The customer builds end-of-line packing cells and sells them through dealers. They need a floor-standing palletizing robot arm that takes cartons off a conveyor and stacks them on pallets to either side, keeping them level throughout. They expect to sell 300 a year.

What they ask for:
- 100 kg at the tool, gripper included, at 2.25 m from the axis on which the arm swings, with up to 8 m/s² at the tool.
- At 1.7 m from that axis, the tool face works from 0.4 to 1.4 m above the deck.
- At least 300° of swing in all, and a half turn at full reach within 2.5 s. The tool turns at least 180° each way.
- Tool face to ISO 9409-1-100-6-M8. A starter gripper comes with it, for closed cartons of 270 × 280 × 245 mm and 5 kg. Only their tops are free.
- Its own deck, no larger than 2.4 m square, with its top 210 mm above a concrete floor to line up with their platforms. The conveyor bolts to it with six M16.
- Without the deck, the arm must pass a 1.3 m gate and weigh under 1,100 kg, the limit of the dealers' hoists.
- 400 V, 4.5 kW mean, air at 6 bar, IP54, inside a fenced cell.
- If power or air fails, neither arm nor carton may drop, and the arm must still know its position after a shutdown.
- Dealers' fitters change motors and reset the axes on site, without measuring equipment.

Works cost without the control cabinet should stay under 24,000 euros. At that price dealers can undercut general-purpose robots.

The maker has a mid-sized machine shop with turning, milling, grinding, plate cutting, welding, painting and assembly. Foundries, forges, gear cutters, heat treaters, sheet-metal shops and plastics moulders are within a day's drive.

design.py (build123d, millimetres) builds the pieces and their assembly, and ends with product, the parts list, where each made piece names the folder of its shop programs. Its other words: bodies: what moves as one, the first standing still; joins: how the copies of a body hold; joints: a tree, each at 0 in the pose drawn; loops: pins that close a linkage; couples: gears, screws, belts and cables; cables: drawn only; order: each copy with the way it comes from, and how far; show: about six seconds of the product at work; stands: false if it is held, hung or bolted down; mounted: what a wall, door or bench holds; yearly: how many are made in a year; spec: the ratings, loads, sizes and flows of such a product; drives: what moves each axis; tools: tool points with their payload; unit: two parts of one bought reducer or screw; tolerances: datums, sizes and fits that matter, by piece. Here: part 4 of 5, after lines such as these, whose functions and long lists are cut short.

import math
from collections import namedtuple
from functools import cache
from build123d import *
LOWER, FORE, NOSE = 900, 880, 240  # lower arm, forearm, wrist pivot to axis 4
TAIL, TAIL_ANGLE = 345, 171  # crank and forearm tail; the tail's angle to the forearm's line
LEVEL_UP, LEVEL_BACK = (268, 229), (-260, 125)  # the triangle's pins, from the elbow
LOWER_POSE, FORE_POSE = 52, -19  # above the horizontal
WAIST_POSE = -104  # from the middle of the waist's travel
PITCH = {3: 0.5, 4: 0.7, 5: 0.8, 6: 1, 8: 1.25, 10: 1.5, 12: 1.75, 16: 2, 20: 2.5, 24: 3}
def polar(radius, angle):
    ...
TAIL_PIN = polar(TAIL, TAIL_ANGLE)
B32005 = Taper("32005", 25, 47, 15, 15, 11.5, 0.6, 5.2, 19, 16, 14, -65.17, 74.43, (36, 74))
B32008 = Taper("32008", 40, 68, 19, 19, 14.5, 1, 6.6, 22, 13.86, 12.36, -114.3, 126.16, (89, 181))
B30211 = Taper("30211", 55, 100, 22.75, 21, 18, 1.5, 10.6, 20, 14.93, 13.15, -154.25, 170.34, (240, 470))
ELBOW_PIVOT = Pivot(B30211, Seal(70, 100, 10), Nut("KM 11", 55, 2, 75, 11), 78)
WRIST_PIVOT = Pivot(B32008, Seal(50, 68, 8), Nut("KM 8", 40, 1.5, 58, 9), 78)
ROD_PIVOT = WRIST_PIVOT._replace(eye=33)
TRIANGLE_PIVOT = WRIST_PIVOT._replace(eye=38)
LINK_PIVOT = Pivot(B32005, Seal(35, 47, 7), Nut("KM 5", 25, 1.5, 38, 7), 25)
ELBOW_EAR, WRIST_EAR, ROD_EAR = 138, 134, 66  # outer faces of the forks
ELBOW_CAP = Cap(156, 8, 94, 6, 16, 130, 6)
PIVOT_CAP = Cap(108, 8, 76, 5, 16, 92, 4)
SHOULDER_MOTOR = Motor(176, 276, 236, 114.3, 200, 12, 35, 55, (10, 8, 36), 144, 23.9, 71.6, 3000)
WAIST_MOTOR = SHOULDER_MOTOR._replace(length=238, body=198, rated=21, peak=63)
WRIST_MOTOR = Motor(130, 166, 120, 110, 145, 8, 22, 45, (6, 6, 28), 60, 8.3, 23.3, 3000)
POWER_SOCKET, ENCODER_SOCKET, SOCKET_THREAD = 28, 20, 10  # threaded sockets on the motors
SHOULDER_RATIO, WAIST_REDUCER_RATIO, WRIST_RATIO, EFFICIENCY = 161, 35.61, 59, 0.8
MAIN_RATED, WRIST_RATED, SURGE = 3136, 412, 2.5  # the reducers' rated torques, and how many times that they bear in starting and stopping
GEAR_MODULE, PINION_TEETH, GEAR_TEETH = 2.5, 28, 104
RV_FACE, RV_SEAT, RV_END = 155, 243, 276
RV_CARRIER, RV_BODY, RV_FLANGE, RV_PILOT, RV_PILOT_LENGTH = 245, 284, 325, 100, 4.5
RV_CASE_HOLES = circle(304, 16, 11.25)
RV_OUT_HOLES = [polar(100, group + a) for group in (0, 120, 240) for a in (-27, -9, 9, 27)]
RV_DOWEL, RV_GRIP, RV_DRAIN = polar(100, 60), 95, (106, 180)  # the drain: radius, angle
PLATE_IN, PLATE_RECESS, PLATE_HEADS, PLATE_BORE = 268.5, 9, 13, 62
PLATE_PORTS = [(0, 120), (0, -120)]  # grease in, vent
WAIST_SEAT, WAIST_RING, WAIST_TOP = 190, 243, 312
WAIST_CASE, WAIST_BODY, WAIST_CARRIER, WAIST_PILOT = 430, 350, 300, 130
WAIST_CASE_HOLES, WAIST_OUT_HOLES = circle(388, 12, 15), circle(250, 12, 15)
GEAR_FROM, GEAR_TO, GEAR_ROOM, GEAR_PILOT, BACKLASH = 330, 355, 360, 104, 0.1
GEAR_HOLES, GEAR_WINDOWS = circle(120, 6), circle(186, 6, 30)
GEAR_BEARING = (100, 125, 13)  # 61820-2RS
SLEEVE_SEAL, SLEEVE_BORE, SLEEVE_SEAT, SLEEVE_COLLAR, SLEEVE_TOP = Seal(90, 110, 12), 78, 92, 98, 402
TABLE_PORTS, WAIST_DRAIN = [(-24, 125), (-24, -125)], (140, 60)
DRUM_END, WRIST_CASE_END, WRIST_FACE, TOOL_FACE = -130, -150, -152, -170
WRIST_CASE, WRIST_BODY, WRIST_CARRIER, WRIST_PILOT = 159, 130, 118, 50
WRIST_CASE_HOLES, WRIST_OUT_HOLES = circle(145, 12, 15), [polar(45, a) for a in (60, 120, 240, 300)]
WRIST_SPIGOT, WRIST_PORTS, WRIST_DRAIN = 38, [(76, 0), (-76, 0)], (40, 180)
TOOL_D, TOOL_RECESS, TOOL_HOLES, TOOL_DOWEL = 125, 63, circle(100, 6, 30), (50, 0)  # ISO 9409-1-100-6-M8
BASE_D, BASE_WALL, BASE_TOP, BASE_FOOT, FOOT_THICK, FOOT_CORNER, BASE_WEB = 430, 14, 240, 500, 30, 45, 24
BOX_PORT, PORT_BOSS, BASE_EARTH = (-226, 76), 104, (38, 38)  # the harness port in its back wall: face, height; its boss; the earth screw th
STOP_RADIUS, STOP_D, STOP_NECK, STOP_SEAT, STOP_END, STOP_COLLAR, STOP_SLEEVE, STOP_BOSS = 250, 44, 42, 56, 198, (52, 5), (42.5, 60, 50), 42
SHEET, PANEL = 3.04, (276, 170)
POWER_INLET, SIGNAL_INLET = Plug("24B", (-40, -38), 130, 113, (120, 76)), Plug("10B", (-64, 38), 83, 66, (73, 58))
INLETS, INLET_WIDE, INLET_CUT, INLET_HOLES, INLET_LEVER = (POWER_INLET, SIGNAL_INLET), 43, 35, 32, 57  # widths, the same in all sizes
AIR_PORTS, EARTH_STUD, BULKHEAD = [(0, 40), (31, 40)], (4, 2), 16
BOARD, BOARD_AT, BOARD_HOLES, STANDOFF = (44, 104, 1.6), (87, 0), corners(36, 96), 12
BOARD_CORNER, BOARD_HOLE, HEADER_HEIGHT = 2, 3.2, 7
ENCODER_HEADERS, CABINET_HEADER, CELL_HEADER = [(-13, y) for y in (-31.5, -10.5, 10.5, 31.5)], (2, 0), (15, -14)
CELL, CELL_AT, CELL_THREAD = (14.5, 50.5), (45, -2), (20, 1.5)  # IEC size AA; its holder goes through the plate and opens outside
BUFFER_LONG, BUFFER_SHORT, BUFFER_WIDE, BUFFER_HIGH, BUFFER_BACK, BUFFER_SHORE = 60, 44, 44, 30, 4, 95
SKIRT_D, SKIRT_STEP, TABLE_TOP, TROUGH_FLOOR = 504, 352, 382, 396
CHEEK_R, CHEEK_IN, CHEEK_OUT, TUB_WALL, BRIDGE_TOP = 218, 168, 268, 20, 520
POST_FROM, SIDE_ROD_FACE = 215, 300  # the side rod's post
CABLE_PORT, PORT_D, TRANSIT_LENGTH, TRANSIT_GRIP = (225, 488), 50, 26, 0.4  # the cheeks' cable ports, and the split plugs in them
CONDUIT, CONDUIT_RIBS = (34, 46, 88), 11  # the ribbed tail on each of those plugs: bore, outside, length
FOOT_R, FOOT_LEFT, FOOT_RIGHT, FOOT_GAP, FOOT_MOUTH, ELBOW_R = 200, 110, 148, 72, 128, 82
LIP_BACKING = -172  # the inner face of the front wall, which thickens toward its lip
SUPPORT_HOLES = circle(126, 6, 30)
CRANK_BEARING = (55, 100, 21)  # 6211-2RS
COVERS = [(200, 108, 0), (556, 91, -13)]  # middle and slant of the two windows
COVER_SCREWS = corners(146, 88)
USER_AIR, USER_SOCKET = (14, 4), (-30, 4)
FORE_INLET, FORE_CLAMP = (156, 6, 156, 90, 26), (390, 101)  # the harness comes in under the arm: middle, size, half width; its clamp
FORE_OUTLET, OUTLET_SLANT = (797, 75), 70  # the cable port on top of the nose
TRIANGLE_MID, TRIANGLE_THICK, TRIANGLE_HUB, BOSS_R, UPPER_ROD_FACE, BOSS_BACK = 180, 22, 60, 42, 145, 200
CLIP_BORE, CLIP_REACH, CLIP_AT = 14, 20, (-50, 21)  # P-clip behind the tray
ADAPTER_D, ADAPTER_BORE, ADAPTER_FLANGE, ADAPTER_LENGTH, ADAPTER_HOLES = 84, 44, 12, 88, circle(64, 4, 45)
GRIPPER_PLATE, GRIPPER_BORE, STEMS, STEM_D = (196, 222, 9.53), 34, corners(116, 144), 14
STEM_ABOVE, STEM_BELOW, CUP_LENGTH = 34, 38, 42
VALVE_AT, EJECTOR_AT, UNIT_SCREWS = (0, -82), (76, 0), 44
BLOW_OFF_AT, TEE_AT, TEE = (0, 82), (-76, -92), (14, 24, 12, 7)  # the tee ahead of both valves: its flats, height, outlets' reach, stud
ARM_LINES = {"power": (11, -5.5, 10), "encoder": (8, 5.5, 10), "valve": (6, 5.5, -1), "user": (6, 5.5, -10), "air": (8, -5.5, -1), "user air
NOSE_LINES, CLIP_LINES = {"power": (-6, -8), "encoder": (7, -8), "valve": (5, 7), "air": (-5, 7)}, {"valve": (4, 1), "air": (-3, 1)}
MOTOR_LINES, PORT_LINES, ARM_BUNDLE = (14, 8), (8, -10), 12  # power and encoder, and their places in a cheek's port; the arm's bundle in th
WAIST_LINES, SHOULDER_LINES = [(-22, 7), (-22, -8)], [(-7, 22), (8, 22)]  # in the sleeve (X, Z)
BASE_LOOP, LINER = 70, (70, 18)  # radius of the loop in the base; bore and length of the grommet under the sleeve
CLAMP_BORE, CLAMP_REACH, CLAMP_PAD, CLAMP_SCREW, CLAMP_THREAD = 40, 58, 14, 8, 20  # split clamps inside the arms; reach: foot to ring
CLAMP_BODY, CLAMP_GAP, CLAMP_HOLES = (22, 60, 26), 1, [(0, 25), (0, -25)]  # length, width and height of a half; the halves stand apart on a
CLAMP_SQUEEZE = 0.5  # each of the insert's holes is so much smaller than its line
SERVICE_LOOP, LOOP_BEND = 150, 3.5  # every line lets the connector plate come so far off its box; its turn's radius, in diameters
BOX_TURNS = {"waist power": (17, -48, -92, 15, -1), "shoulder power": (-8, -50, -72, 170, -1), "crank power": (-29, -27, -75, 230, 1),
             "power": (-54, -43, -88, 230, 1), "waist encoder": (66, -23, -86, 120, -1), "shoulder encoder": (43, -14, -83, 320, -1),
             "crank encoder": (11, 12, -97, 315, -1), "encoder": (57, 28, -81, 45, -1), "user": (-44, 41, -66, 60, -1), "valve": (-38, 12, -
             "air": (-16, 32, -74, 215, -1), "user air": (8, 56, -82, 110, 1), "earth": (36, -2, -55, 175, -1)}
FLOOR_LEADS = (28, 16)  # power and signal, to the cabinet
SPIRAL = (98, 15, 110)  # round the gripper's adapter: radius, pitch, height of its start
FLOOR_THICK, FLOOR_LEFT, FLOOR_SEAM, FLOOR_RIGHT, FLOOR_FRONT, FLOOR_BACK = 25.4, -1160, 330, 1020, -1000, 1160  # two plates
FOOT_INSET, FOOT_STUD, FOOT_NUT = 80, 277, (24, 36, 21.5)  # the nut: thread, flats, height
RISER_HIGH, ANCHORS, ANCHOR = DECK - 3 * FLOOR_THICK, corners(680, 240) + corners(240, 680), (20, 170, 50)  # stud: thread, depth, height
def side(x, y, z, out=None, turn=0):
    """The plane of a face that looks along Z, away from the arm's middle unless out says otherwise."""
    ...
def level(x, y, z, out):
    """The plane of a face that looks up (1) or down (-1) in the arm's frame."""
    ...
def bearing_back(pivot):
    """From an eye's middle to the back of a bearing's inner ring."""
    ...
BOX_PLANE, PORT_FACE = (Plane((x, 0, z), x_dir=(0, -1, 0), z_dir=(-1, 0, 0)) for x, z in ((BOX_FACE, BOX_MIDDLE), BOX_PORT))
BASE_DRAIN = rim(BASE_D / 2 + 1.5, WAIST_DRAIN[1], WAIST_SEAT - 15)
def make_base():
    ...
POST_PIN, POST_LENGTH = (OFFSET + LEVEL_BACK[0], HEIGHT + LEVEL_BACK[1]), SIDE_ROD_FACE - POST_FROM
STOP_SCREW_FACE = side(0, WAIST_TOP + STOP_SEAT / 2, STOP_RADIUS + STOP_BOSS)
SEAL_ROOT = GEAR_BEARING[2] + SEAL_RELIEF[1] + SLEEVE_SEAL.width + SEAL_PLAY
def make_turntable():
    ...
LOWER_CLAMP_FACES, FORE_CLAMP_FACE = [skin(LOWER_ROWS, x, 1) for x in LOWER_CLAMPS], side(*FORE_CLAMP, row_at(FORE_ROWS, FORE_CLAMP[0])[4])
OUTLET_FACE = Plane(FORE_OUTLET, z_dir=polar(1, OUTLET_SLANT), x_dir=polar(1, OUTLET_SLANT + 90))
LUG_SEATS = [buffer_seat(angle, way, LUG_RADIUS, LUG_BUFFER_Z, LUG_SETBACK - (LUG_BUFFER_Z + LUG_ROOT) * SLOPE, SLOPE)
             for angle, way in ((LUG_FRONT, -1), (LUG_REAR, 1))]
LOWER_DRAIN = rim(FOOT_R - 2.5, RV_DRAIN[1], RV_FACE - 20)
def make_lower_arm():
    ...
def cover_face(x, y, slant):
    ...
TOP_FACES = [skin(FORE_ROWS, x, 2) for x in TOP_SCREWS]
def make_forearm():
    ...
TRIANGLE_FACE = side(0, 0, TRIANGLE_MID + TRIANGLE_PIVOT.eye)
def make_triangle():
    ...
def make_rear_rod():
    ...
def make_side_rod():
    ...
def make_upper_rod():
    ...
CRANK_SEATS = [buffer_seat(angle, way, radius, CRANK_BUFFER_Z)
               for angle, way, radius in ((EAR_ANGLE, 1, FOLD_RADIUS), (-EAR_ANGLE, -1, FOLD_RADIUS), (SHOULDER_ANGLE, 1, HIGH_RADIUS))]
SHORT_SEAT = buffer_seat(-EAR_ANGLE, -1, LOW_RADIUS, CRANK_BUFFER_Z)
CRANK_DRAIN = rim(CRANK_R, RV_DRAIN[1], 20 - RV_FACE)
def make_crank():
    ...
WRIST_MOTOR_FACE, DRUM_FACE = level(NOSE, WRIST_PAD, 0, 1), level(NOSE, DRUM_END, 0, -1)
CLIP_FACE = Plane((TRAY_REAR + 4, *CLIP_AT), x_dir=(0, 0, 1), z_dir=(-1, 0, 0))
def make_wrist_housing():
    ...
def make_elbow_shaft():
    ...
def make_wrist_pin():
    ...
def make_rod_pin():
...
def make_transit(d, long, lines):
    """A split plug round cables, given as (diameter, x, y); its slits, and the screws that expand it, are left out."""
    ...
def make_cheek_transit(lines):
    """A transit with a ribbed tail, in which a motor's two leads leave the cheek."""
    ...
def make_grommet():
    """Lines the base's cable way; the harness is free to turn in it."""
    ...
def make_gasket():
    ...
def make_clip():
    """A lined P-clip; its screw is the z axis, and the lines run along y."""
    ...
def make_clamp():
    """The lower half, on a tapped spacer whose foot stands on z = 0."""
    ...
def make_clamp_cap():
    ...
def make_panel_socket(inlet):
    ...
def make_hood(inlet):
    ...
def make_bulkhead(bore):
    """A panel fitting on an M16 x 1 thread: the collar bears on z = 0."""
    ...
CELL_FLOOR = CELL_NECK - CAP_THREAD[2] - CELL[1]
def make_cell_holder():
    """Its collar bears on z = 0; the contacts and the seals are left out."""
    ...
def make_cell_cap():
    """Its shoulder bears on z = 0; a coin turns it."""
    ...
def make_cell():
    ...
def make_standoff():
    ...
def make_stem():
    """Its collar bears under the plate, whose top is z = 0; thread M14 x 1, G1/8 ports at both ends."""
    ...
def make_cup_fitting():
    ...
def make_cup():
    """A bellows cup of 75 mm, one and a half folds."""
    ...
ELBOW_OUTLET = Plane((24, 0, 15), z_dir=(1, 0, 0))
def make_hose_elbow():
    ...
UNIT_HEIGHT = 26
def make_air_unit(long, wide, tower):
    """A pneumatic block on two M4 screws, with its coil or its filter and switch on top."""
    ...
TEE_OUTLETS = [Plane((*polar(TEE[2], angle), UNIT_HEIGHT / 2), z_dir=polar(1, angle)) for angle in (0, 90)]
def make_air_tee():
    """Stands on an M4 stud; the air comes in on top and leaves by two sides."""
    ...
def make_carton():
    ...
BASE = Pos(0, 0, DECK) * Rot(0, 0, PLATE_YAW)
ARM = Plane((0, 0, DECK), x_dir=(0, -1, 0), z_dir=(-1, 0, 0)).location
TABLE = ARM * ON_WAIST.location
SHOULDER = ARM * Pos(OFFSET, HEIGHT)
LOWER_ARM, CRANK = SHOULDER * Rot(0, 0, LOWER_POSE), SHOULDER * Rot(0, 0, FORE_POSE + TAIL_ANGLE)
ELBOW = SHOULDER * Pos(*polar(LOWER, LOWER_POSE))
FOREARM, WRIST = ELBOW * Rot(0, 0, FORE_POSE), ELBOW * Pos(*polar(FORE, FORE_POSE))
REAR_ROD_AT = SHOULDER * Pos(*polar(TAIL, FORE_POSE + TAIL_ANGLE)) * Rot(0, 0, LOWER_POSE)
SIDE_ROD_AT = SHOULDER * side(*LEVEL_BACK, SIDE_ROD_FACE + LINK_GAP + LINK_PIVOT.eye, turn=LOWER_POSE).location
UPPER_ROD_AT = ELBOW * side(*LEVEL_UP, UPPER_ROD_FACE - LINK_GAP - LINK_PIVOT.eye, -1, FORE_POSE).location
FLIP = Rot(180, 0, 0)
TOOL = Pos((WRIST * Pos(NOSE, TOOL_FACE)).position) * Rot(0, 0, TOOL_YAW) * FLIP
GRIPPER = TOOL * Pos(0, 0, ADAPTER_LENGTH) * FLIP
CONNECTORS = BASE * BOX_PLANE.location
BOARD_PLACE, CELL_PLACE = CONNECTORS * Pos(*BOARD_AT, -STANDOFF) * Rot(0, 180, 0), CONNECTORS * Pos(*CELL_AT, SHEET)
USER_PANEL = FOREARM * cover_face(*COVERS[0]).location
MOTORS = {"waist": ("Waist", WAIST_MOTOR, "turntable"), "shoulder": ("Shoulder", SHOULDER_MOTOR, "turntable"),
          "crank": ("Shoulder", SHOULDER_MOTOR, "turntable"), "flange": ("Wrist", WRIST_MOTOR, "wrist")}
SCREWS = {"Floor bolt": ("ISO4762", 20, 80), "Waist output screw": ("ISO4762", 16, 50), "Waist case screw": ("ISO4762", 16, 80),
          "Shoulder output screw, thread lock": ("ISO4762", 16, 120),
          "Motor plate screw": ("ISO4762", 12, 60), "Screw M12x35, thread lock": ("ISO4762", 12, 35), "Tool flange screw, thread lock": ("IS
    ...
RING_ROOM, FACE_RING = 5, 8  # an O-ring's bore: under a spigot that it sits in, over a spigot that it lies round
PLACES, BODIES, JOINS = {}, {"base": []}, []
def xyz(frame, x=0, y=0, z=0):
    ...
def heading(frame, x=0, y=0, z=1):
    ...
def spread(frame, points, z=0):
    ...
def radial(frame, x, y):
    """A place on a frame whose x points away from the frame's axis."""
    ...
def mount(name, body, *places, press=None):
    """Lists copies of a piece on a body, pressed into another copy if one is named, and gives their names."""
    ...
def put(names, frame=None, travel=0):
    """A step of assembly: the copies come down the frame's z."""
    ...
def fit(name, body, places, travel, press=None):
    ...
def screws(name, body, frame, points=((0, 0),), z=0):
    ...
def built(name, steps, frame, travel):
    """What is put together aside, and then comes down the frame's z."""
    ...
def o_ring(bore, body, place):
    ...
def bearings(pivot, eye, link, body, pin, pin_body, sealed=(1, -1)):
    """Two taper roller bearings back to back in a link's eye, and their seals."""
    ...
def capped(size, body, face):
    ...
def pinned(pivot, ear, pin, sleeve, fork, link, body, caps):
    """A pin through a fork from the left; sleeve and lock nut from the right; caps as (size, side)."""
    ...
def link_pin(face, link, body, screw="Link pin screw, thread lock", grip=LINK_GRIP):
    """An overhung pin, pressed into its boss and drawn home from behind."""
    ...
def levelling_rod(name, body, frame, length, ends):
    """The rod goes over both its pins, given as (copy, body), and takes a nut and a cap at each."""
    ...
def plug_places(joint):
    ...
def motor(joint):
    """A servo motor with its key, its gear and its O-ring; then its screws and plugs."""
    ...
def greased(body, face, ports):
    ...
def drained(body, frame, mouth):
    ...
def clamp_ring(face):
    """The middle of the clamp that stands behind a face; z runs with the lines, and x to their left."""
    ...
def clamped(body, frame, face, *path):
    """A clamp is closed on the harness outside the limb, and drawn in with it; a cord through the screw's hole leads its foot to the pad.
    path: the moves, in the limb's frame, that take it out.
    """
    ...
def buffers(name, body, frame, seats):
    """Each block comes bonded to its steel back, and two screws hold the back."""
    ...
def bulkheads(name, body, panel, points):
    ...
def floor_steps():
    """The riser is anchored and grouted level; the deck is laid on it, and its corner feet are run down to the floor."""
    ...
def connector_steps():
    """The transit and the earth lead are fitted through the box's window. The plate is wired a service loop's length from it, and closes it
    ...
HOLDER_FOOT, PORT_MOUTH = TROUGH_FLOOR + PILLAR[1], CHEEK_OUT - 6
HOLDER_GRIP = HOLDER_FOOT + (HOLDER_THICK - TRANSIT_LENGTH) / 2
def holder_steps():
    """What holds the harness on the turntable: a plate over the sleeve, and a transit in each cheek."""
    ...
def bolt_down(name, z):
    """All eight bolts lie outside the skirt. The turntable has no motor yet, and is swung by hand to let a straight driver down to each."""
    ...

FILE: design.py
def waist_steps():
    """The turntable takes its reducer from below, then the base; the whole is set on the floor plate.

    The reducer's input comes loose, and stands on the press's bed while the centre gear takes its bearing. The pinion's force stands still in the
    turntable, so the outer ring only slides into its seat there.
    """
    under, gear, stop = TABLE * FLIP, TABLE * Rot(0, 0, 180 / GEAR_TEETH), TABLE * Pos(0, -STOP_RADIUS)
    table, bearing = mount("Turntable", "turntable", ARM), TABLE * Pos(0, 0, GEAR_ROOM)
    wheel = [put(mount("Waist reducer input", "centre gear", gear)), fit("Centre gear", "centre gear", [gear], 20),
             screws("Screw M6x30, thread lock", "centre gear", gear, GEAR_HOLES, GEAR_TO - GEAR_SINK),
             put(mount("Gear bearing inner ring", "centre gear", bearing, press="Centre gear-1") + mount("Gear bearing outer ring", "turntable", bearing),
                 bearing, 30)]
    reducer = [put(mount("Waist reducer case", "turntable", TABLE) + mount("Waist reducer carrier", "base", BASE)),
               o_ring(WAIST_BODY - RING_ROOM, "turntable", TABLE * Pos(0, 0, WAIST_TOP + 5)), put(mount("Cable sleeve", "base", BASE), under, 240),
               *built("centre gear", wheel, gear, 150)]
    pin = [put(mount("Waist stop", "turntable", stop)), fit("Stop sleeve", "turntable", [stop * Pos(0, 0, STOP_END + STOP_COLLAR[1])], 180, "Waist stop-1")]
    steps = [put(table), put(mount(f"Shaft seal {SLEEVE_SEAL.shaft}", "turntable", bearing * Pos(0, 0, SEAL_ROOT) * FLIP,
                                   press=table[0]), under, 90),
             *built("waist reducer", reducer, under, 110), screws("Waist case screw", "turntable", under, WAIST_CASE_HOLES, -WAIST_RING - 17),
             *built("waist stop", pin, under, STOP_SEAT + 10),
             screws("Stop set screw, thread lock", "turntable", ARM * STOP_SCREW_FACE.location, z=STOP_NECK / 2 + 16 - STOP_BOSS),
             put(mount("Base", "base", BASE), under, 80), screws("Waist output screw", "base", BASE * FLIP, WAIST_OUT_HOLES, BASE_WEB - WAIST_SEAT),
             drained("base", BASE, BASE_DRAIN), put(mount("Grommet", "base", BASE * Pos(0, 0, WAIST_SEAT - 7 - LINER[1])), under, 40)]
    JOINS.append(["Grommet-1", "Base-1", "glue"])
    return [*built("pedestal", steps, BASE, 60), *bolt_down("Floor washer", FOOT_THICK - 2), *bolt_down("Floor bolt", FOOT_THICK + 1),
            *link_pin(ARM * side(*POST_PIN, SIDE_ROD_FACE).location, table[0], "turntable", "Post screw, thread lock", POST_LENGTH),
            *greased("turntable", TABLE * Pos(0, 0, TROUGH_FLOOR), TABLE_PORTS), *holder_steps(), *motor("waist")]


def shoulder_steps():
    """Lower arm and crank go between the cheeks together; a reducer, a plate and a motor follow from each side."""
    left, bearing = LOWER_ARM * FLIP, CRANK * Pos(0, 0, JOURNAL_END)
    crank = [put(mount("Crank", "crank", CRANK)), put(mount("Crank bearing outer ring", "crank",
                                                            bearing) + mount("Crank bearing inner ring", "lower arm", bearing, press="Support shaft-1"), left,
                                                      40),
             *buffers("Buffer", "crank", CRANK, CRANK_SEATS), *buffers("Short buffer", "crank", CRANK, [SHORT_SEAT]), drained("crank", CRANK, CRANK_DRAIN)]
    foot = [put(mount("Lower arm", "lower arm", LOWER_ARM)), *buffers("Buffer", "lower arm", LOWER_ARM, LUG_SEATS),
            drained("lower arm", LOWER_ARM, LOWER_DRAIN),
            put(mount("Support shaft", "lower arm", LOWER_ARM), left, 260),
            screws("Screw M8x25, thread lock", "lower arm", left, SUPPORT_HOLES, FOOT_LEFT - SUPPORT_SINK), *built("crank", crank, left, 60)]
    steps = built("lower arm", foot, TABLE, 480)
    for joint, body, link, out in (("shoulder", "lower arm", LOWER_ARM, 1), ("crank", "crank", CRANK, -1)):
        output, case, plate = (frame * side(0, 0, out * z).location for frame, z in ((link, RV_FACE), (SHOULDER, RV_FACE), (SHOULDER, PLATE_IN)))
        carrier = mount("Shoulder reducer carrier", body, output)
        reducer = [put(mount("Shoulder reducer case", "turntable", case) + carrier),
                   put(mount("Diamond pin", body, radial(output, *RV_DOWEL) * FLIP, press=carrier[0]), output * FLIP, 30),
                   o_ring(RV_BODY - RING_ROOM, "turntable", plate * Pos(0, 0, 4))]
        steps += [*built(f"{joint} reducer", reducer, case, 140), screws("Shoulder output screw, thread lock", body, output, RV_OUT_HOLES, RV_GRIP),
                  fit("Motor plate", "turntable", [plate], 30),
                  screws("Motor plate screw", "turntable", plate, RV_CASE_HOLES, PLATE_THICK - PLATE_HEADS),
                  *greased("turntable", plate * PLATE_FACE.location, PLATE_PORTS), *motor(joint)]
    return steps


def forearm_steps():
    arm = mount("Forearm", "forearm", FOREARM)
    steps = [put(arm), *bearings(ELBOW_PIVOT, FOREARM, arm[0], "forearm", "Elbow shaft-1", "lower arm"),
             *bearings(WRIST_PIVOT, FOREARM * Pos(FORE, 0), arm[0], "forearm", "Wrist pin-1", "wrist")]
    steps += [screws("Blanking screw", "forearm", FOREARM * face.location) for face in TOP_FACES]
    steps = built("forearm", steps, LOWER_ARM * Rot(0, 90, 0), 220) + pinned(ELBOW_PIVOT, ELBOW_EAR, "Elbow shaft", "Elbow sleeve", LOWER_ARM * Pos(LOWER, 0),
                                                                             "Lower arm-1", "lower arm", [(ELBOW_CAP, -1)])
    forks = [(CRANK * Pos(TAIL, 0), "Crank-1", "crank"), (FOREARM * Pos(*TAIL_PIN), arm[0], "forearm")]
    rod = [put(mount("Rear rod", "rear rod", REAR_ROD_AT))]
    for k, (_, _, body) in enumerate(forks):
        rod += bearings(ROD_PIVOT, REAR_ROD_AT * Pos(k * LOWER, 0), "Rear rod-1", "rear rod", f"Rod pin-{k + 1}", body)
    steps += built("rear rod", rod, CRANK * Rot(0, 90, 0), 150)
    return steps + [step for fork in forks for step in pinned(ROD_PIVOT, ROD_EAR, "Rod pin", "Rod sleeve", *fork, [(PIVOT_CAP, -1), (PIVOT_CAP, 1)])]


def wrist_steps():
    case, output = WRIST * level(NOSE, WRIST_FACE, 0, -1).location, TOOL * Pos(0, 0, -TOOL_THICK)
    reducer = [put(mount("Wrist reducer case", "wrist", case) + mount("Wrist reducer carrier", "tool", output)),
               o_ring(WRIST_BODY - RING_ROOM, "wrist", case * Pos(0, 0, WRIST_FACE - DRUM_END - 5) * FLIP)]
    steps = [put(mount("Wrist housing", "wrist", WRIST)), *built("wrist reducer", reducer, case, 60),
             screws("Screw M6x30, thread lock", "wrist", case, WRIST_CASE_HOLES, WRIST_FACE - WRIST_CASE_END - 6.5),
             fit("Tool flange", "tool", [TOOL], 20), screws("Tool flange screw, thread lock", "tool", TOOL, WRIST_OUT_HOLES, -TOOL_SINK),
             fit("Dowel 8", "tool", [TOOL * Pos(*TOOL_DOWEL, -10)], 25, "Tool flange-1"),
             drained("tool", TOOL, TOOL_DRAIN),
             fit("Hose clip", "wrist", [WRIST * CLIP_FACE.location], 10), screws("Clip screw", "wrist", WRIST * CLIP_FACE.location, z=1.6),
             *greased("wrist", WRIST * WRIST_MOTOR_FACE.location, WRIST_PORTS), *motor("flange")]
    return built("wrist", steps, WRIST * Rot(0, 90, 0), 200) + pinned(WRIST_PIVOT, WRIST_EAR, "Wrist pin", "Wrist sleeve", WRIST, "Wrist housing-1", "wrist",
                                                                      [(PIVOT_CAP, -1), (PIVOT_CAP, 1)])


def levelling_steps():
    hub, upper, outer = ELBOW * Pos(0, 0, TRIANGLE_MID), side(*LEVEL_UP, UPPER_ROD_FACE, -1).location, side(*LEVEL_BACK, SIDE_ROD_FACE).location
    triangle = [put(mount("Triangle", "triangle", ELBOW)),
                *bearings(TRIANGLE_PIVOT, hub, "Triangle-1", "triangle", "Elbow shaft-1", "lower arm", sealed=(-1,)),
                *link_pin(ELBOW * outer, "Triangle-1", "triangle"), *link_pin(ELBOW * upper, "Triangle-1", "triangle")]
    steps = [*built("triangle", triangle, ELBOW, 100),
             fit(f"Lock nut {TRIANGLE_PIVOT.nut.name}, thread lock", "lower arm", [hub * Pos(0, 0, bearing_back(TRIANGLE_PIVOT))], 25),
              *capped(PIVOT_CAP, "triangle", ELBOW * TRIANGLE_FACE.location), *link_pin(WRIST * upper, "Wrist housing-1", "wrist")]
    return [*steps, *levelling_rod("Side rod", "side rod", SIDE_ROD_AT, LOWER, [("Link pin-1", "turntable"), ("Link pin-2", "triangle")]),
            *levelling_rod("Upper rod", "upper rod", UPPER_ROD_AT, FORE, [("Link pin-3", "triangle"), ("Link pin-4", "wrist")])]


def harness_steps():
    """The lower arm's clamps go in by the mouth between its feet, the forearm's by the user's window; then the covers go on."""
    window, plain = Vector(*COVERS[0][:2]) - Vector(*FORE_CLAMP), FOREARM * cover_face(*COVERS[1]).location
    cover = [put(mount("User cover", "forearm", USER_PANEL)), *bulkheads("Air bulkhead", "forearm", USER_PANEL, [USER_AIR]),
             *bulkheads("User socket", "forearm", USER_PANEL, [USER_SOCKET])]
    return [*[step for face in LOWER_CLAMP_FACES[::-1]
              for step in clamped("lower arm", LOWER_ARM, face, (0, 30, 0), (FOOT_MOUTH - 36 - face.origin.X, 0, 0), (0, -240, 0))],
            *clamped("forearm", FOREARM, FORE_CLAMP_FACE, (0, 0, -4), window, (0, 0, -170)),
            fit("Arm transit", "forearm", [FOREARM * OUTLET_FACE.offset(4 - TRANSIT_LENGTH).location], 40, "Forearm-1"),
            *built("user cover", cover, USER_PANEL, 30), fit("Forearm cover", "forearm", [plain], 20),
            *[screws("Cover screw", "forearm", face, COVER_SCREWS, SHEET) for face in (USER_PANEL, plain)]]


STEM_FOOT = -GRIPPER_PLATE[2] - STEM_BELOW
(VALVE, BLOW_OFF, AIR_TEE), EJECTOR = spread(GRIPPER, [VALVE_AT, BLOW_OFF_AT, TEE_AT]), GRIPPER * Pos(*EJECTOR_AT) * Rot(0, 0, 90)
HOSE_ELBOWS = [GRIPPER * Pos(x, y, STEM_ABOVE) * Rot(0, 0, math.copysign(75, -y) if x > 0 else 0) for x, y in STEMS]


def gripper_steps():
    under, cups = GRIPPER * Pos(0, 0, -GRIPPER_PLATE[2]), spread(GRIPPER, STEMS, STEM_FOOT)
    steps = [put(mount("Gripper plate", "tool", under)), put(mount("Suction stem", "tool", *spread(GRIPPER, STEMS)), TOOL, 60),
             fit("Stem nut", "tool", spread(GRIPPER, STEMS), 40),
             fit("Hose elbow", "tool", HOSE_ELBOWS, 15), put(mount("Cup fitting", "tool", *cups) + mount("Suction cup", "tool", *cups), TOOL, 15),
             fit("Air tee", "tool", [AIR_TEE], 20), fit("Vacuum valve", "tool", [VALVE], 20), fit("Blow-off valve", "tool", [BLOW_OFF], 20),
             fit("Vacuum ejector", "tool", [EJECTOR], 20),
             screws("Valve screw", "tool", GRIPPER, VALVE_HOLES + EJECTOR_HOLES, UNIT_HEIGHT)]
    return [fit("Gripper adapter", "tool", [TOOL], 20), screws("Screw M8x25, thread lock", "tool", TOOL, TOOL_HOLES, ADAPTER_FLANGE),
            *built("gripper", steps, TOOL, 60),
            screws("Screw M8x25, thread lock", "tool", under * FLIP, ADAPTER_HOLES),
            put(mount("Carton", "tool", GRIPPER * Pos(0, 0, STEM_FOOT - CUP_LENGTH)), TOOL, 30)]


# The arm's bundle is fed up the lower arm from its foot; then all lines go down to the base, with the waist at the middle of its travel. Their contacts
# are set in the sockets, and the box is closed. Cables have no step of their own, so the turntable's split plugs go in with it
ORDER = (floor_steps() + waist_steps() + shoulder_steps() + forearm_steps() + wrist_steps() + levelling_steps() + harness_steps() + gripper_steps()
         + connector_steps())


# It is clamped on every link and lies in a free loop, in a woven sleeve, across every joint; nothing slides through a port.
def via(body, frame, point, way):
    return [body, xyz(frame, *point), heading(frame, *way)]


def lane(offset, *stations):
    """One line of the bundle in the arm's plane; stations are (body, frame, x, y, heading), offset is (to the left of the heading, along Z)."""
    return [via(body, frame, (x - offset[0] * sine, y + offset[0] * cosine, offset[1]), (cosine, sine, 0)) for body, frame, x, y, angle in stations
            for cosine, sine in [polar(1, angle)]]


def in_clamp(offset, body, frame, face):
    """Into the ring of the clamp that stands behind a face, and out of it."""
    return [via(body, frame * clamp_ring(face).location, (*offset, way * (CLAMP_BODY[0] / 2 + 1)), (0, 0, 1)) for way in (-1, 1)]


def from_socket(inlet, x):
    return via("base", CONNECTORS, (inlet.at[0] + x, inlet.at[1], SHEET - 18), (0, 0, -1))


def from_port(port):
    return via("base", CONNECTORS, (*AIR_PORTS[port], SHEET - 16), (0, 0, -1))


def from_board(point, way=1):
    return via("base", BOARD_PLACE, (*point, BOARD[2] + HEADER_HEIGHT), (0, 0, way))


def with_slack(name, d, start, port, *rest):
    """A line from the connector plate takes one turn in the box on its way to the port: its service loop."""
    (*at, bulge, hand), run = BOX_TURNS[name], Vector(port[1]) - Vector(start[1])
    frame = Plane(xyz(CONNECTORS, *at), x_dir=run.cross(Vector(0, 0, 1)), z_dir=run).location * Rot(0, 0, bulge)
    radius, pitch = max(LOOP_BEND * d, SERVICE_LOOP / 6), hand * (d + 3)
    turn = [via("base", frame, (radius - x, pitch * (a / 360 - 0.5), z), (z, pitch / 2 / math.pi, x)) for a in range(0, 361, 45) for x, z in [polar(radius, a)]]
    return d, [start, *turn, port, *rest]


def up_the_sleeve(x, z):
    """From the transit in the connector box, round a loop in the base and up to the transit on the holder.

    That metre is free to twist. It is laid straight at mid-travel, so the waist winds it by 160 degrees a metre each way, and here by WAIST_POSE.
    """
    r, (face, high), under = BASE_LOOP, BOX_PORT, WAIST_SEAT - BASE_WEB - 6
    loop = [((face - 4, 0, high), 0, 0, 0), ((face + TRANSIT_LENGTH + 4, 0, high), 0, 0, 0), ((0, 0, 42), 0, 0, 0.2), ((r, 0, 42), 0, 0, 0.26),
            *[((r + u, r + v, 42 + (under - r - 42) * k / 6), 45 * k, 0.16 * (k < 6), 0.26 + 0.05 * k)
              for k in range(1, 7) for u, v in [polar(r, 45 * k - 90)]]]
    frames = [(Plane(at, x_dir=polar(1, turn + 90), z_dir=(*polar(1, turn), rise)), share) for at, turn, rise, share in loop]
    frames += [(Plane((0, r - u, under - v), x_dir=(1, 0, 0), z_dir=(0, -v, u)), share) for a, share in ((45, 0.62), (0, 0.68)) for u, v in [polar(r, a)]]
    frames += [(Plane.XY.offset(WAIST_TOP), 0.83)]
    return [*[via("base", BASE * frame.location * Rot(0, 0, share * WAIST_POSE), (x, -z, 0), (0, 0, 1)) for frame, share in frames],
            *[via("turntable", ARM, (x, HOLDER_GRIP + y, z), (0, 1, 0)) for y in (-4, TRANSIT_LENGTH + 2)]]


def to_plug(joint, k):
    return via(MOTORS[joint][2], plug_places(joint)[k] * plug_outlet((POWER_SOCKET, ENCODER_SOCKET)[k]).location, (0, 0, 0), (0, 0, -1))


def to_shoulder(joint, out, k):
    """Over the holder, out through the cable port under the motor plate, and up to the plug."""
    x, y = CABLE_PORT[0] + PORT_LINES[k], CABLE_PORT[1]
    over = [via("turntable", ARM, (38 + 14 * k, 583 - 19 * k, out * 56), (4, 0.8 - 0.8 * k, out * 3)),
            via("turntable", ARM, (160 - 6 * k, y + 22 - 14 * k, out * (104 + 12 * k)), (5, -3, out * 2))]
    port = [via("turntable", ARM, (x, y, out * z), (0, 0, out)) for z in (CHEEK_IN + 30, PORT_MOUTH + CONDUIT[2] + 2)]
    rise = [via("turntable", ARM, (*at[:2], out * at[2]), (*way[:2], out * way[2]))
            for at, way in ([((184, 464, 426), (-1, 0, 0.4)), ((104, 542, 444), (0, 1, 0))], [((200, 554, 434), (-0.2, 1, 0.6))])[k]]
    return [*up_the_sleeve(SHOULDER_LINES[k][0], out * SHOULDER_LINES[k][1]), *over, *port, *rise, to_plug(joint, k)]


def to_waist(k):
    over = ([((0, 612, 66), (1, 1, 6)), ((-6, 575, 140), (-1, -2.2, 1.1))], [((-36, 566, -4), (-1.7, 3, 1)), ((-72, 600, 50), (-1, 1, 4))])[k]
    return [*up_the_sleeve(*WAIST_LINES[k]), *[via("turntable", ARM, *station) for station in over], to_plug("waist", k)]


def up_the_arm(name):
    """From the holder in a loop of 0.94 m under the shoulder to the lower arm's clamps, and in one of 0.78 m under the elbow to the forearm's.

    Over the whole travel these loops bend to no less than 80 and 60 mm radius.
    """
    offset = ARM_LINES[name][1:]
    return [*up_the_sleeve(ARM_BUNDLE - offset[0], offset[1]),
            *lane(offset, *SHOULDER_LOOP),
            *[point for face in LOWER_CLAMP_FACES for point in in_clamp(offset, "lower arm", LOWER_ARM, face)],
            *lane(offset, *ELBOW_LOOP), *in_clamp(offset, "forearm", FOREARM, FORE_CLAMP_FACE)]


def to_the_wrist(name):
    """To the transit in the nose. From there each line arches over the pivot, a third of a metre long, and bends to no less than three diameters."""
    outlet = [("forearm", FOREARM, *xyz(OUTLET_FACE.location, z=z)[:2], OUTLET_SLANT) for z in (-TRANSIT_LENGTH - 2, 8)]
    return [*up_the_arm(name), *lane(NOSE_LINES[name], ("forearm", FOREARM, 560, 78, -16), ("forearm", FOREARM, FORE_OUTLET[0] - 66, 18, 0), *outlet)]


def to_the_gripper(name, under, *ends):
    """Just over two turns of a pre-formed polyamide spiral, with the valve's lead tied under it.

    A turn of the flange winds it in to 70 mm radius, clear of the adapter, or lets it out to 165; it carries its own weight.
    """
    radius, pitch, top = SPIRAL
    coil = [via("tool" if k > 6 else "wrist", GRIPPER, (*polar(radius + max(0, 24 - 14 * k), a), top - under - pitch * (a - 140) / 360),
                (*polar(1, a + 90), -0.03)) for k, a in enumerate(range(140, 940, 61))]
    clip = [("wrist", WRIST, CLIP_FACE.origin.X - CLIP_BORE / 2 - 2, CLIP_AT[0] + y, -90) for y in (10, -30)]
    return [*to_the_wrist(name), *lane(NOSE_LINES[name], ("wrist", WRIST, 40, 154, -5)), *lane(CLIP_LINES[name], *clip), *coil, *ends]

def to_cover(name, point):
    """After the forearm's clamp the user's lines turn back along its left wall."""
    (d, left, z), (x, y) = ARM_LINES[name], FORE_CLAMP
    up, aside = polar(4.5 * d, 30)
    back = [((x + 12 + 4.5 * d, y + left + up, z - aside), (0, up, -aside)), ((x + 12, y + left + 2 * up, z - 2 * aside), (-1, 0, 0)),
            ((COVERS[0][0] + point[0] + 36, COVERS[0][1] - point[1] + left, -26), (-1, 0, 0))]
    return [*up_the_arm(name), *[via("forearm", FOREARM, *station) for station in back], via("forearm", USER_PANEL, (*point, SHEET - 16), (0, 0, 1))]


def earth_leads():
    """From the power socket to the stud on its plate, and on to the base."""
    stud = [via("base", CONNECTORS, (*EARTH_STUD, SHEET - 16), (0, 0, way)) for way in (1, -1)]
    return [(4, [from_socket(POWER_INLET, 50), via("base", CONNECTORS, (7, -18, -35), (-0.15, 1, 0)), stud[0]]),
            with_slack("earth", 4, stud[1], via("base", BASE * PORT_FACE.location, (*BASE_EARTH, 6), (0, 0, -1)))]


def cell_lead():
    """From the back of the cell's holder to its header."""
    return [via("base", CELL_PLACE, (0, 0, CELL_FLOOR - 3), (0, 0, -1)), via("base", CONNECTORS, (58, -8, -60), (2, -1, 0)),
            via("base", BOARD_PLACE, (*CELL_HEADER, 31), (0, 0, -1)), from_board(CELL_HEADER, -1)]


def arm_line(name, start, run, *ends):
    return with_slack(name, ARM_LINES[name][0], start, *run(name, *ends))


def to_wrist_motor(name, k, *arch):
    """The plug's own gland grips the lead."""
    return [*to_the_wrist(name), *[via("wrist", WRIST, *station) for station in arch], to_plug("flange", k)]


def motor_lines(k, starts):
    ways = {"waist": to_waist(k), "shoulder": to_shoulder("shoulder", 1, k), "crank": to_shoulder("crank", -1, k)}
    return [with_slack(f"{joint} {('power', 'encoder')[k]}", MOTOR_LINES[k], start, *way) for start, (joint, way) in zip(starts, ways.items())]


def floor_lead(k):
    """From a hood down to the floor plate and over it to the edge, on its way to the cabinet."""
    inlet, lie = INLETS[k], FLOOR_LEADS[k] / 2 + 1
    stations = [((-740 - 80 * k, 100, lie + 2), (-3, 1.6, -0.1)), ((-900 - 50 * k, 360 - 20 * k, lie), (-1, 2, 0)),
                ((FLOOR_LEFT, 700 - 110 * k, lie), (-1, 0.6, 0))]
    return [via("base", CONNECTORS, (*inlet.at, SHEET + inlet.hood[1] + 34), (0, 0, 1)), *[via("base", BASE, *station) for station in stations]]


def supply_hose():
    """The shop's air comes over the floor plate, round the back of the base."""
    stations = [((-560, 110, 100), (0, 3, -1)), ((-300, 420, 6), (1, 0.6, 0)), ((200, 620, 6), (1, 0, 0)), ((520, 600, 6), (1, 0.3, 0)),
                ((820, 840, 6), (1, 1, 0)), ((FLOOR_RIGHT, 900, 6), (1, 0, 0))]
    return [via("base", CONNECTORS, (*AIR_PORTS[0], SHEET + 20), (0, 0, 1)), *[via("base", BASE, *station) for station in stations]]


def from_tee(k):
    return via("tool", AIR_TEE * TEE_OUTLETS[k].location, (0, 0, 0), (0, 0, 1))


def to_ejector(valve, way):
    """From a valve round the stem to one end of the ejector: its nozzle (-1) or its blow-off port (1)."""
    return [via("tool", valve, (AIR_UNIT[0] / 2, 8 * way, 16), (1, 0, 0)), via("tool", GRIPPER, (58, 91 * way, 16), (1, 0, 0)),
            via("tool", GRIPPER, (76, 84 * way, 16), (1, -way, 0)), via("tool", GRIPPER, (83, 66 * way, 16), (0, -way, 0)),
            via("tool", EJECTOR, (way * AIR_UNIT[0] / 2, -5, 16), (-way, 0, 0))]


def vacuum_hose(elbow, x, y):
    way = math.copysign(1, y)
    ends = [((EJECTOR_AT[0], 14 * way, 40), (0, -way, 0))] if x > 0 else [((22, 50 * way, 48), (1, -0.7 * way, 0)),
                                                                          ((EJECTOR_AT[0] - 11, 6 * way, 40), (1, -0.8 * way, 0))]
    return [via("tool", elbow * ELBOW_OUTLET.location, (0, 0, 0), (0, 0, 1)), *[via("tool", GRIPPER, *end) for end in ends]]


SHOULDER_LOOP = [("turntable", ARM, 44, 644, 55), ("turntable", ARM, 150, 688, 0), ("lower arm", LOWER_ARM, -4, -120, -42),
                 ("lower arm", LOWER_ARM, 150, LIP_BACKING + 16, 6), ("lower arm", LOWER_ARM, 300, -128, 17)]
ELBOW_LOOP = [("lower arm", LOWER_ARM, 738, -120, 2), ("lower arm", LOWER_ARM, 903, -94, 16), ("forearm", FOREARM, 117, 106, 52),
              ("forearm", FOREARM, 204, 144, 0)]
AIR_UNIT, VALVE_TOWER, BLOW_OFF_TOWER, EJECTOR_TOWER = (60, 24), 24, 18, 20
LEADS = [*motor_lines(0, [from_socket(POWER_INLET, x) for x in (34, 14, -6)]),
         arm_line("power", from_socket(POWER_INLET, -26), to_wrist_motor, 0, ((22, 176, -50), (1.3, 0.1, -1.5)), ((88, 111, -111), (1.1, -1.6, -0.2))),
         *motor_lines(1, [from_board(header) for header in ENCODER_HEADERS[:3]]),
         arm_line("encoder", from_board(ENCODER_HEADERS[3]), to_wrist_motor, 1, ((12, 196, -25), (1.3, 1.1, -1)), ((103, 177, -73), (1.5, -1.3, -0.3))),
         (8, [from_socket(SIGNAL_INLET, 22), via("base", CONNECTORS, (-6, 28, -52), (1, -0.27, 0)), via("base", CONNECTORS, (48, 12, -58), (1, -0.3, 0)),
              from_board(CABINET_HEADER, -1)]), (3, cell_lead()),
         arm_line("user", from_socket(SIGNAL_INLET, -18), to_cover, USER_SOCKET),
         (4, [via("tool", VALVE, (14, 0, UNIT_HEIGHT + VALVE_TOWER - 8), (1, 0, 0)), via("tool", GRIPPER, (44, -62, 62), (1, 1, 0.2)),
              via("tool", EJECTOR, (-6, 0, UNIT_HEIGHT + EJECTOR_TOWER), (0, 0, -1))]),
         (4, [via("tool", EJECTOR, (6, 0, UNIT_HEIGHT + EJECTOR_TOWER), (0, 0, 1)), via("tool", GRIPPER, (54, 46, 72), (-0.8, 1, 0)),
              via("tool", BLOW_OFF, (0, 0, UNIT_HEIGHT + BLOW_OFF_TOWER), (0, 0, -1))]),
         *[(d, floor_lead(k)) for k, d in enumerate(FLOOR_LEADS)]]
VALVE_LEAD = arm_line("valve", from_socket(SIGNAL_INLET, 2), to_the_gripper, 7.5, via("tool", VALVE, (-14, 0, UNIT_HEIGHT + VALVE_TOWER - 8), (1, 0.2, -0.3)))
HOSES = [(8, supply_hose()), arm_line("air", from_port(0), to_the_gripper, 0, via("tool", AIR_TEE, (0, 0, TEE[1]), (0, 0, -1))),
         arm_line("user air", from_port(1), to_cover, USER_AIR),
         (6, [from_tee(0), via("tool", VALVE, (-AIR_UNIT[0] / 2, -8, UNIT_HEIGHT / 2), (1, 0, 0))]),
         (6, [from_tee(1), via("tool", GRIPPER, (-86, -20, 13), (0, 1, 0)), via("tool", GRIPPER, (-86, 66, 13), (0, 1, 0)),
              via("tool", GRIPPER, (-78, 85, 13), (1, 1, 0)), via("tool", GRIPPER, (-58, 93, 13), (1, 0, 0)),
              via("tool", BLOW_OFF, (-AIR_UNIT[0] / 2, 8, UNIT_HEIGHT / 2), (1, 0, 0))]),
         (6, to_ejector(VALVE, -1)), (6, to_ejector(BLOW_OFF, 1)),
         *[(6, vacuum_hose(elbow, *stem)) for elbow, stem in zip(HOSE_ELBOWS, STEMS)]]


# What the split plugs close round, as (diameter, x, y)
NOSE_HOLES = [(ARM_LINES[name][0], *offset) for name, offset in NOSE_LINES.items()]
INSERT_HOLES = [(d - CLAMP_SQUEEZE, *offset) for d, *offset in ARM_LINES.values()]
CHEEK_HOLES = [(d, x, 0) for d, x in zip(MOTOR_LINES, PORT_LINES)]
SLEEVE_HOLES = [*[(d, ARM_BUNDLE - left, -z) for d, left, z in ARM_LINES.values()], *[(d, x, -z) for d, (x, z) in zip(MOTOR_LINES, WAIST_LINES)],
                *[(d, x, out * z) for d, (x, z) in zip(MOTOR_LINES, SHOULDER_LINES) for out in (1, -1)]]


def copies(piece, name):
    return [place * piece for place in PLACES[name]]


def screw_copies(name):
    return copies(make_screw(*SCREWS[name]), name)


if __name__ == "__main__":
    assembly = Compound(children=[
        *copies(make_floor_plate(), "Floor plate"),  # Floor plate
        *copies(make_floor_wing(), "Floor wing"),  # Floor wing
        *copies(make_riser_foot(), "Riser foot"),  # Riser foot
        *copies(make_riser_tube(), "Riser tube"),  # Riser tube
        *copies(make_riser_top(), "Riser top"),  # Riser top
        *copies(make_base(), "Base"),  # Base
        *copies(make_turntable(), "Turntable"),  # Turntable
        *copies(make_lower_arm(), "Lower arm"),  # Lower arm
        *copies(make_crank(), "Crank"),  # Crank
        *copies(make_forearm(), "Forearm"),  # Forearm
        *copies(make_triangle(), "Triangle"),  # Triangle
        *copies(make_wrist_housing(), "Wrist housing"),  # Wrist housing
        *copies(make_rear_rod(), "Rear rod"),  # Rear rod
        *copies(make_side_rod(), "Side rod"),  # Side rod
        *copies(make_upper_rod(), "Upper rod"),  # Upper rod
        *copies(make_motor_plate(), "Motor plate"),  # Motor plate
        *copies(make_elbow_shaft(), "Elbow shaft"),  # Elbow shaft
        *copies(make_wrist_pin(), "Wrist pin"),  # Wrist pin
        *copies(make_rod_pin(), "Rod pin"),  # Rod pin
        *copies(make_link_pin(), "Link pin"),  # Link pin
        *copies(make_elbow_sleeve(), "Elbow sleeve"),  # Elbow sleeve
        *copies(make_wrist_sleeve(), "Wrist sleeve"),  # Wrist sleeve
        *copies(make_rod_sleeve(), "Rod sleeve"),  # Rod sleeve
        *copies(make_elbow_cap(), "Elbow cap"),  # Elbow cap
        *copies(make_pivot_cap(), "Pivot cap"),  # Pivot cap
        *copies(make_link_cap(), "Link cap"),  # Link cap
        *copies(make_support_shaft(), "Support shaft"),  # Support shaft
        *copies(make_cable_sleeve(), "Cable sleeve"),  # Cable sleeve
        *copies(make_centre_gear(), "Centre gear"),  # Centre gear
        *copies(make_waist_pinion(), "Waist pinion"),  # Waist pinion
        *copies(make_waist_stop(), "Waist stop"),  # Waist stop
        *copies(make_tool_flange(), "Tool flange"),  # Tool flange
        *copies(make_gripper_adapter(), "Gripper adapter"),  # Gripper adapter
        *copies(make_gripper_plate(), "Gripper plate"),  # Gripper plate
        *copies(make_harness_holder(), "Harness holder"),  # Harness holder
        *copies(make_connector_plate(), "Connector plate"),  # Connector plate
        *copies(make_forearm_cover(), "Forearm cover"),  # Forearm cover
        *copies(make_user_cover(), "User cover"),  # User cover
        *copies(make_battery_board(), "Battery board"),  # Battery board
        *copies(make_motor_housing(WAIST_MOTOR), "Waist motor housing"),  # Waist motor housing
        *copies(make_motor_rotor(WAIST_MOTOR), "Waist motor rotor"),  # Waist motor rotor
        *copies(make_motor_brake(WAIST_MOTOR), "Waist motor brake"),  # Waist motor brake
        *copies(make_motor_encoder(WAIST_MOTOR), "Waist motor encoder"),  # Waist motor encoder
        *copies(make_waist_case(), "Waist reducer case"),  # Waist reducer case
        *copies(make_waist_carrier(), "Waist reducer carrier"),  # Waist reducer carrier
        *copies(make_waist_input(), "Waist reducer input"),  # Waist reducer input
        *copies(make_motor_housing(SHOULDER_MOTOR), "Shoulder motor housing"),  # Shoulder motor housing
        *copies(make_motor_rotor(SHOULDER_MOTOR), "Shoulder motor rotor"),  # Shoulder motor rotor
        *copies(make_motor_brake(SHOULDER_MOTOR), "Shoulder motor brake"),  # Shoulder motor brake
        *copies(make_motor_encoder(SHOULDER_MOTOR), "Shoulder motor encoder"),  # Shoulder motor encoder
        *copies(make_shoulder_case(), "Shoulder reducer case"),  # Shoulder reducer case
        *copies(make_shoulder_carrier(), "Shoulder reducer carrier"),  # Shoulder reducer carrier
        *copies(make_input_gear(SHOULDER_MOTOR), "Shoulder input gear"),  # Shoulder input gear
        *copies(make_motor_housing(WRIST_MOTOR), "Wrist motor housing"),  # Wrist motor housing
        *copies(make_motor_rotor(WRIST_MOTOR), "Wrist motor rotor"),  # Wrist motor rotor
        *copies(make_motor_brake(WRIST_MOTOR), "Wrist motor brake"),  # Wrist motor brake
        *copies(make_motor_encoder(WRIST_MOTOR), "Wrist motor encoder"),  # Wrist motor encoder
        *copies(make_wrist_case(), "Wrist reducer case"),  # Wrist reducer case
        *copies(make_wrist_carrier(), "Wrist reducer carrier"),  # Wrist reducer carrier
        *copies(make_input_gear(WRIST_MOTOR), "Wrist input gear"),  # Wrist input gear
        *copies(make_key(SHOULDER_MOTOR), "Key 10"),  # Key 10
        *copies(make_key(WRIST_MOTOR), "Key 6"),  # Key 6
        *copies(make_motor_plug(POWER_SOCKET), "Power plug"),  # Power plug
        *copies(make_motor_plug(ENCODER_SOCKET), "Encoder plug"),  # Encoder plug
        *copies(make_outer_ring(B30211), "Bearing 30211 outer ring"),  # Bearing 30211 outer ring
        *copies(make_inner_ring(B30211), "Bearing 30211 inner ring"),  # Bearing 30211 inner ring
        *copies(make_outer_ring(B32008), "Bearing 32008 outer ring"),  # Bearing 32008 outer ring
        *copies(make_inner_ring(B32008), "Bearing 32008 inner ring"),  # Bearing 32008 inner ring
        *copies(make_outer_ring(B32005), "Bearing 32005 outer ring"),  # Bearing 32005 outer ring
        *copies(make_inner_ring(B32005), "Bearing 32005 inner ring"),  # Bearing 32005 inner ring
        *copies(make_ball_ring(GEAR_BEARING, True), "Gear bearing outer ring"),  # Gear bearing outer ring
        *copies(make_ball_ring(GEAR_BEARING, False), "Gear bearing inner ring"),  # Gear bearing inner ring
        *copies(make_ball_ring(CRANK_BEARING, True), "Crank bearing outer ring"),  # Crank bearing outer ring
        *copies(make_ball_ring(CRANK_BEARING, False), "Crank bearing inner ring"),  # Crank bearing inner ring
        *copies(make_seal(SLEEVE_SEAL), "Shaft seal 90"),  # Shaft seal 90
        *copies(make_seal(ELBOW_PIVOT.seal), "Shaft seal 70"),  # Shaft seal 70
        *copies(make_seal(WRIST_PIVOT.seal), "Shaft seal 50"),  # Shaft seal 50
        *copies(make_seal(LINK_PIVOT.seal), "Shaft seal 35"),  # Shaft seal 35
        *copies(make_lock_nut(ELBOW_PIVOT.nut), "Lock nut KM 11, thread lock"),  # Lock nut KM 11, thread lock
        *copies(make_lock_nut(WRIST_PIVOT.nut), "Lock nut KM 8, thread lock"),  # Lock nut KM 8, thread lock
        *copies(make_lock_nut(LINK_PIVOT.nut), "Lock nut KM 5, thread lock"),  # Lock nut KM 5, thread lock
        *copies(make_o_ring(WAIST_BODY - RING_ROOM), "O-ring 345"),  # O-ring 345
        *copies(make_o_ring(RV_BODY - RING_ROOM), "O-ring 279"),  # O-ring 279
        *copies(make_o_ring(WRIST_BODY - RING_ROOM), "O-ring 125"),  # O-ring 125
        *copies(make_o_ring(SHOULDER_MOTOR.spigot + FACE_RING), "O-ring 122"),  # O-ring 122
        *copies(make_o_ring(WRIST_MOTOR.spigot + FACE_RING), "O-ring 118"),  # O-ring 118
        *copies(make_buffer(BUFFER_LONG), "Buffer"),  # Buffer
        *copies(make_buffer_back(BUFFER_LONG), "Buffer back"),  # Buffer back
        *copies(make_buffer(BUFFER_SHORT), "Short buffer"),  # Short buffer
        *copies(make_buffer_back(BUFFER_SHORT), "Short buffer back"),  # Short buffer back
        *copies(make_stop_sleeve(), "Stop sleeve"),  # Stop sleeve
        *copies(make_grease_nipple(), "Grease nipple"),  # Grease nipple
        *copies(make_vent_plug(), "Vent plug"),  # Vent plug
        *copies(make_levelling_foot(), "Levelling foot"),  # Levelling foot
        *copies(make_anchor(), "Anchor stud"),  # Anchor stud
        *copies(make_panel_socket(POWER_INLET), "Power socket"),  # Power socket
        *copies(make_panel_socket(SIGNAL_INLET), "Panel socket"),  # Panel socket
        *copies(make_hood(POWER_INLET), "Power hood"),  # Power hood
        *copies(make_hood(SIGNAL_INLET), "Cable hood"),  # Cable hood
        *copies(make_bulkhead(8), "Air bulkhead"),  # Air bulkhead
        *copies(make_bulkhead(6), "User socket"),  # User socket
        *copies(make_cell_holder(), "Cell holder"),  # Cell holder
        *copies(make_cell_cap(), "Cell cap"),  # Cell cap
        *copies(make_cell(), "Backup cell"),  # Backup cell
        *copies(make_standoff(), "Standoff"),  # Standoff
        *copies(make_stem(), "Suction stem"),  # Suction stem
        *copies(make_cup_fitting(), "Cup fitting"),  # Cup fitting
        *copies(make_cup(), "Suction cup"),  # Suction cup
        *copies(make_hose_elbow(), "Hose elbow"),  # Hose elbow
        *copies(make_air_unit(*AIR_UNIT, VALVE_TOWER), "Vacuum valve"),  # Vacuum valve
        *copies(make_air_unit(*AIR_UNIT, BLOW_OFF_TOWER), "Blow-off valve"),  # Blow-off valve
        *copies(make_air_unit(*AIR_UNIT, EJECTOR_TOWER), "Vacuum ejector"),  # Vacuum ejector
        *copies(make_air_tee(), "Air tee"),  # Air tee
        *copies(make_carton(), "Carton"),  # Carton
        *copies(make_pillar(), "Pillar"),  # Pillar
        *copies(make_transit(SLEEVE_BORE, TRANSIT_LENGTH, SLEEVE_HOLES), "Harness transit"),  # Harness transit
        *copies(make_cheek_transit(CHEEK_HOLES), "Cheek transit"),  # Cheek transit
        *copies(make_grommet(), "Grommet"),  # Grommet
        *copies(make_gasket(), "Gasket"),  # Gasket
        *copies(make_transit(PORT_D, TRANSIT_LENGTH, NOSE_HOLES), "Arm transit"),  # Arm transit
        *copies(make_clamp(), "Arm clamp"),  # Arm clamp
        *copies(make_clamp_cap(), "Clamp cap"),  # Clamp cap
        *copies(make_transit(CLAMP_BORE, CLAMP_BODY[0], INSERT_HOLES), "Clamp insert"),  # Clamp insert
        *copies(make_clip(), "Hose clip"),  # Hose clip
        *copies(make_diamond_pin(12, 28), "Diamond pin"),  # Diamond pin
        *copies(make_dowel(12, 28), "Dowel 12"),  # Dowel 12
        *copies(make_dowel(8, 20), "Dowel 8"),  # Dowel 8
        *copies(make_washer(21, 37, 3), "Floor washer"),  # Floor washer
        *copies(make_hex_nut(*FOOT_NUT), "Foot nut"),  # Foot nut
        *copies(make_hex_nut(ANCHOR[0], 30, 18), "Anchor nut"),  # Anchor nut
        *copies(make_hex_nut(BULKHEAD, 24, 8), "Bulkhead nut"),  # Bulkhead nut
        *copies(make_hex_nut(CELL_THREAD[0], 26, 6), "Holder nut"),  # Holder nut
        *copies(make_hex_nut(STEM_D, 21, 7), "Stem nut"),  # Stem nut
        *copies(make_hex_nut(6, 10, 5.2), "Earth nut"),  # Earth nut
        *screw_copies("Floor bolt"),  # Floor bolt
        *screw_copies("Waist output screw"),  # Waist output screw
        *screw_copies("Waist case screw"),  # Waist case screw
        *screw_copies("Shoulder output screw, thread lock"),  # Shoulder output screw, thread lock
        *screw_copies("Motor plate screw"),  # Motor plate screw
        *screw_copies("Screw M12x35, thread lock"),  # Screw M12x35, thread lock
        *screw_copies("Tool flange screw, thread lock"),  # Tool flange screw, thread lock
        *screw_copies("Shoulder gear screw, thread lock"),  # Shoulder gear screw, thread lock
        *screw_copies("Post screw, thread lock"),  # Post screw, thread lock
        *screw_copies("Link pin screw, thread lock"),  # Link pin screw, thread lock
        *screw_copies("Wrist motor screw"),  # Wrist motor screw
        *screw_copies("Screw M8x25, thread lock"),  # Screw M8x25, thread lock
        *screw_copies("Wrist gear screw, thread lock"),  # Wrist gear screw, thread lock
        *screw_copies("Screw M6x30, thread lock"),  # Screw M6x30, thread lock
        *screw_copies("Earth screw"),  # Earth screw
        *screw_copies("Bonding screw"),  # Bonding screw
        *screw_copies("Socket screw"),  # Socket screw
        *screw_copies("Valve screw"),  # Valve screw
        *screw_copies("Screw M3x8"),  # Screw M3x8
        *screw_copies("Board screw"),  # Board screw
        *screw_copies("Cover screw"),  # Cover screw
        *screw_copies("Pinion set screw, thread lock"),  # Pinion set screw, thread lock
        *screw_copies("Stop set screw, thread lock"),  # Stop set screw, thread lock
        *screw_copies("Grease plug, thread sealant"),  # Grease plug, thread sealant
        *screw_copies("Blanking screw"),  # Blanking screw
        *screw_copies("Clamp screw, thread lock"),  # Clamp screw, thread lock
        *screw_copies("Clamp cap screw"),  # Clamp cap screw
        *screw_copies("Clip screw"),  # Clip screw
        *screw_copies("Buffer screw, thread lock"),  # Buffer screw, thread lock
        *screw_copies("Elbow cap screw"),  # Elbow cap screw
        *screw_copies("Pivot cap screw"),  # Pivot cap screw
        *screw_copies("Link cap screw"),  # Link cap screw
    ])


# ================================================================ the product
GREEN, BLACK = "#86c020 paint", "black paint"
IRON, ALLOY, BAR_ALLOY = "ductile iron", "aluminium A356", "aluminium 6061-T6"  # the A356 castings are heat-treated to T6 before they are machined
SHAFT_STEEL, GEAR_STEEL, SHEET_STEEL = "alloy steel 42CrMo4", "case-hardening steel 16MnCr5", "mild steel S235"
STOP_STEEL = "structural steel S355"


def thread(male, d, start, end, pitch=None):
    return {"male": male, "d": d, "pitch": pitch or PITCH[d], "from": list(start), "to": list(end)}


def along_z(male, d, z0, z1, pitch=None, points=((0, 0),)):
    return [thread(male, d, (x, y, z0), (x, y, z1), pitch) for x, y in points]


def made(material, finish, *names, **more):
    return {name: {"folder": name.lower().replace(" ", "_"), "material": material, "finish": finish, **more} for name in names}


def bought(what, material, finish, grams, threads=None, **more):
    return {"bought": what, "material": material, "finish": finish, "grams": grams, **({"threads": threads} if threads else {}), **more}


def motor_pieces(name, m, kilowatts, brake, grams):
    what = (f"AC servo motor {kilowatts} kW 400 V, {m.rated} N m rated, {m.peak} N m peak, {m.rpm} rpm at most, "
            f"with shaft seal, {brake} N m 24 V brake, thermistor as thermal protector and multi-turn absolute encoder")
    sockets = [thread(True, d, mouth.origin, mouth.offset(-SOCKET_THREAD).origin, 1) for mouth, d in zip(motor_sockets(m), (POWER_SOCKET, ENCODER_SOCKET))]
    return {f"{name} motor housing": bought(what, "steel", BLACK, grams[0], sockets),
            f"{name} motor rotor": bought(what, "steel", "steel", grams[1], along_z(False, draw_screw(m)[0], -m.shaft_length, 23 - m.shaft_length)),
            f"{name} motor brake": bought(what, "steel", "steel", grams[2]), f"{name} motor encoder": bought(what, "PBT-GF30", "black plastic", grams[3])}


def ring_pieces(name, what, grams):
    return {f"{name} {ring} ring": bought(what, "bearing steel 100Cr6", "ground steel", g) for ring, g in zip(("outer", "inner"), grams)}


def buffer_pieces(name, long, grams):
    what = f"polyurethane block buffer {long} x {BUFFER_WIDE} x {BUFFER_HIGH}, {BUFFER_SHORE} Shore A, on a steel back"
    return {name: bought(what, "TPU", "black rubber", grams[0]), f"{name} back": bought(what, "steel", "zinc steel", grams[1])}


def hinge(name, on, moves, frame, span=None, pose=0, **more):
    return {"name": name, "type": "hinge", "on": on, "moves": moves, "at": xyz(frame), "axis": heading(frame),
            **({"range": [end - pose for end in span]} if span else {}), **more}


def loop(first, second, frame):
    return {"between": [first, second], "at": xyz(frame), "axis": heading(frame)}


def drive(joint, copy, ratio, reducer=MAIN_RATED):
    """The peak is the motor's, or what the reducer bears if that is less: the servo drive's current limit is set to it."""
    name, m, _ = MOTORS[joint]
    return {"joint": joint, "by": [f"{name} motor housing-{copy}", f"{name} motor rotor-{copy}"], "rated": round(m.rated * ratio * EFFICIENCY),
            "peak": round(min(m.peak * ratio * EFFICIENCY, SURGE * reducer)), "speed": math.floor(6 * m.rpm / ratio), "brake": True}


def pose(seconds, waist=0, lower=LOWER_POSE, fore=FORE_POSE, flange=0):
    return {"move": {"waist": waist, "shoulder": lower - LOWER_POSE, "crank": fore - FORE_POSE, "flange": flange}, "seconds": seconds}


WAIST_UNIT = f"hollow cycloidal reducer, RV-320C pattern, ratio {WAIST_REDUCER_RATIO}, {MAIN_RATED} N m rated"
SHOULDER_UNIT = f"cycloidal reducer, RV-320E pattern, ratio {SHOULDER_RATIO}, {MAIN_RATED} N m rated"
WRIST_UNIT = f"cycloidal reducer, RV-42N pattern, ratio {WRIST_RATIO}, {WRIST_RATED} N m rated"
CUP_UNIT = "bellows suction cup 75 mm, 1.5 folds, silicone, G1/8 male, 146 N"
CLAMP_UNIT = f"split cable clamp {CLAMP_BORE} on a tapped spacer M{CLAMP_SCREW}"
CELL_UNIT = f"panel holder for one AA cell, M{CELL_THREAD[0]} x {CELL_THREAD[1]}, IP67, with sprung contacts and sealed screw cap"
G_PITCH = 0.907
ROBOT_KG, FLOOR_KG = 900, 1095

product = {
    "name": "Four-axis palletizing robot arm",
    "yearly": 300,
    "pieces": {
        **made(IRON, GREEN, "Turntable", "Lower arm", "Crank", "Triangle", "Rear rod", "Side rod", "Upper rod"),
        **made(IRON, BLACK, "Base", "Motor plate"),
        **made(ALLOY, GREEN, "Forearm", "Wrist housing"),
        **made(SHAFT_STEEL, "steel", "Elbow shaft", "Wrist pin", "Rod pin", "Link pin", "Elbow sleeve", "Wrist sleeve", "Rod sleeve"),
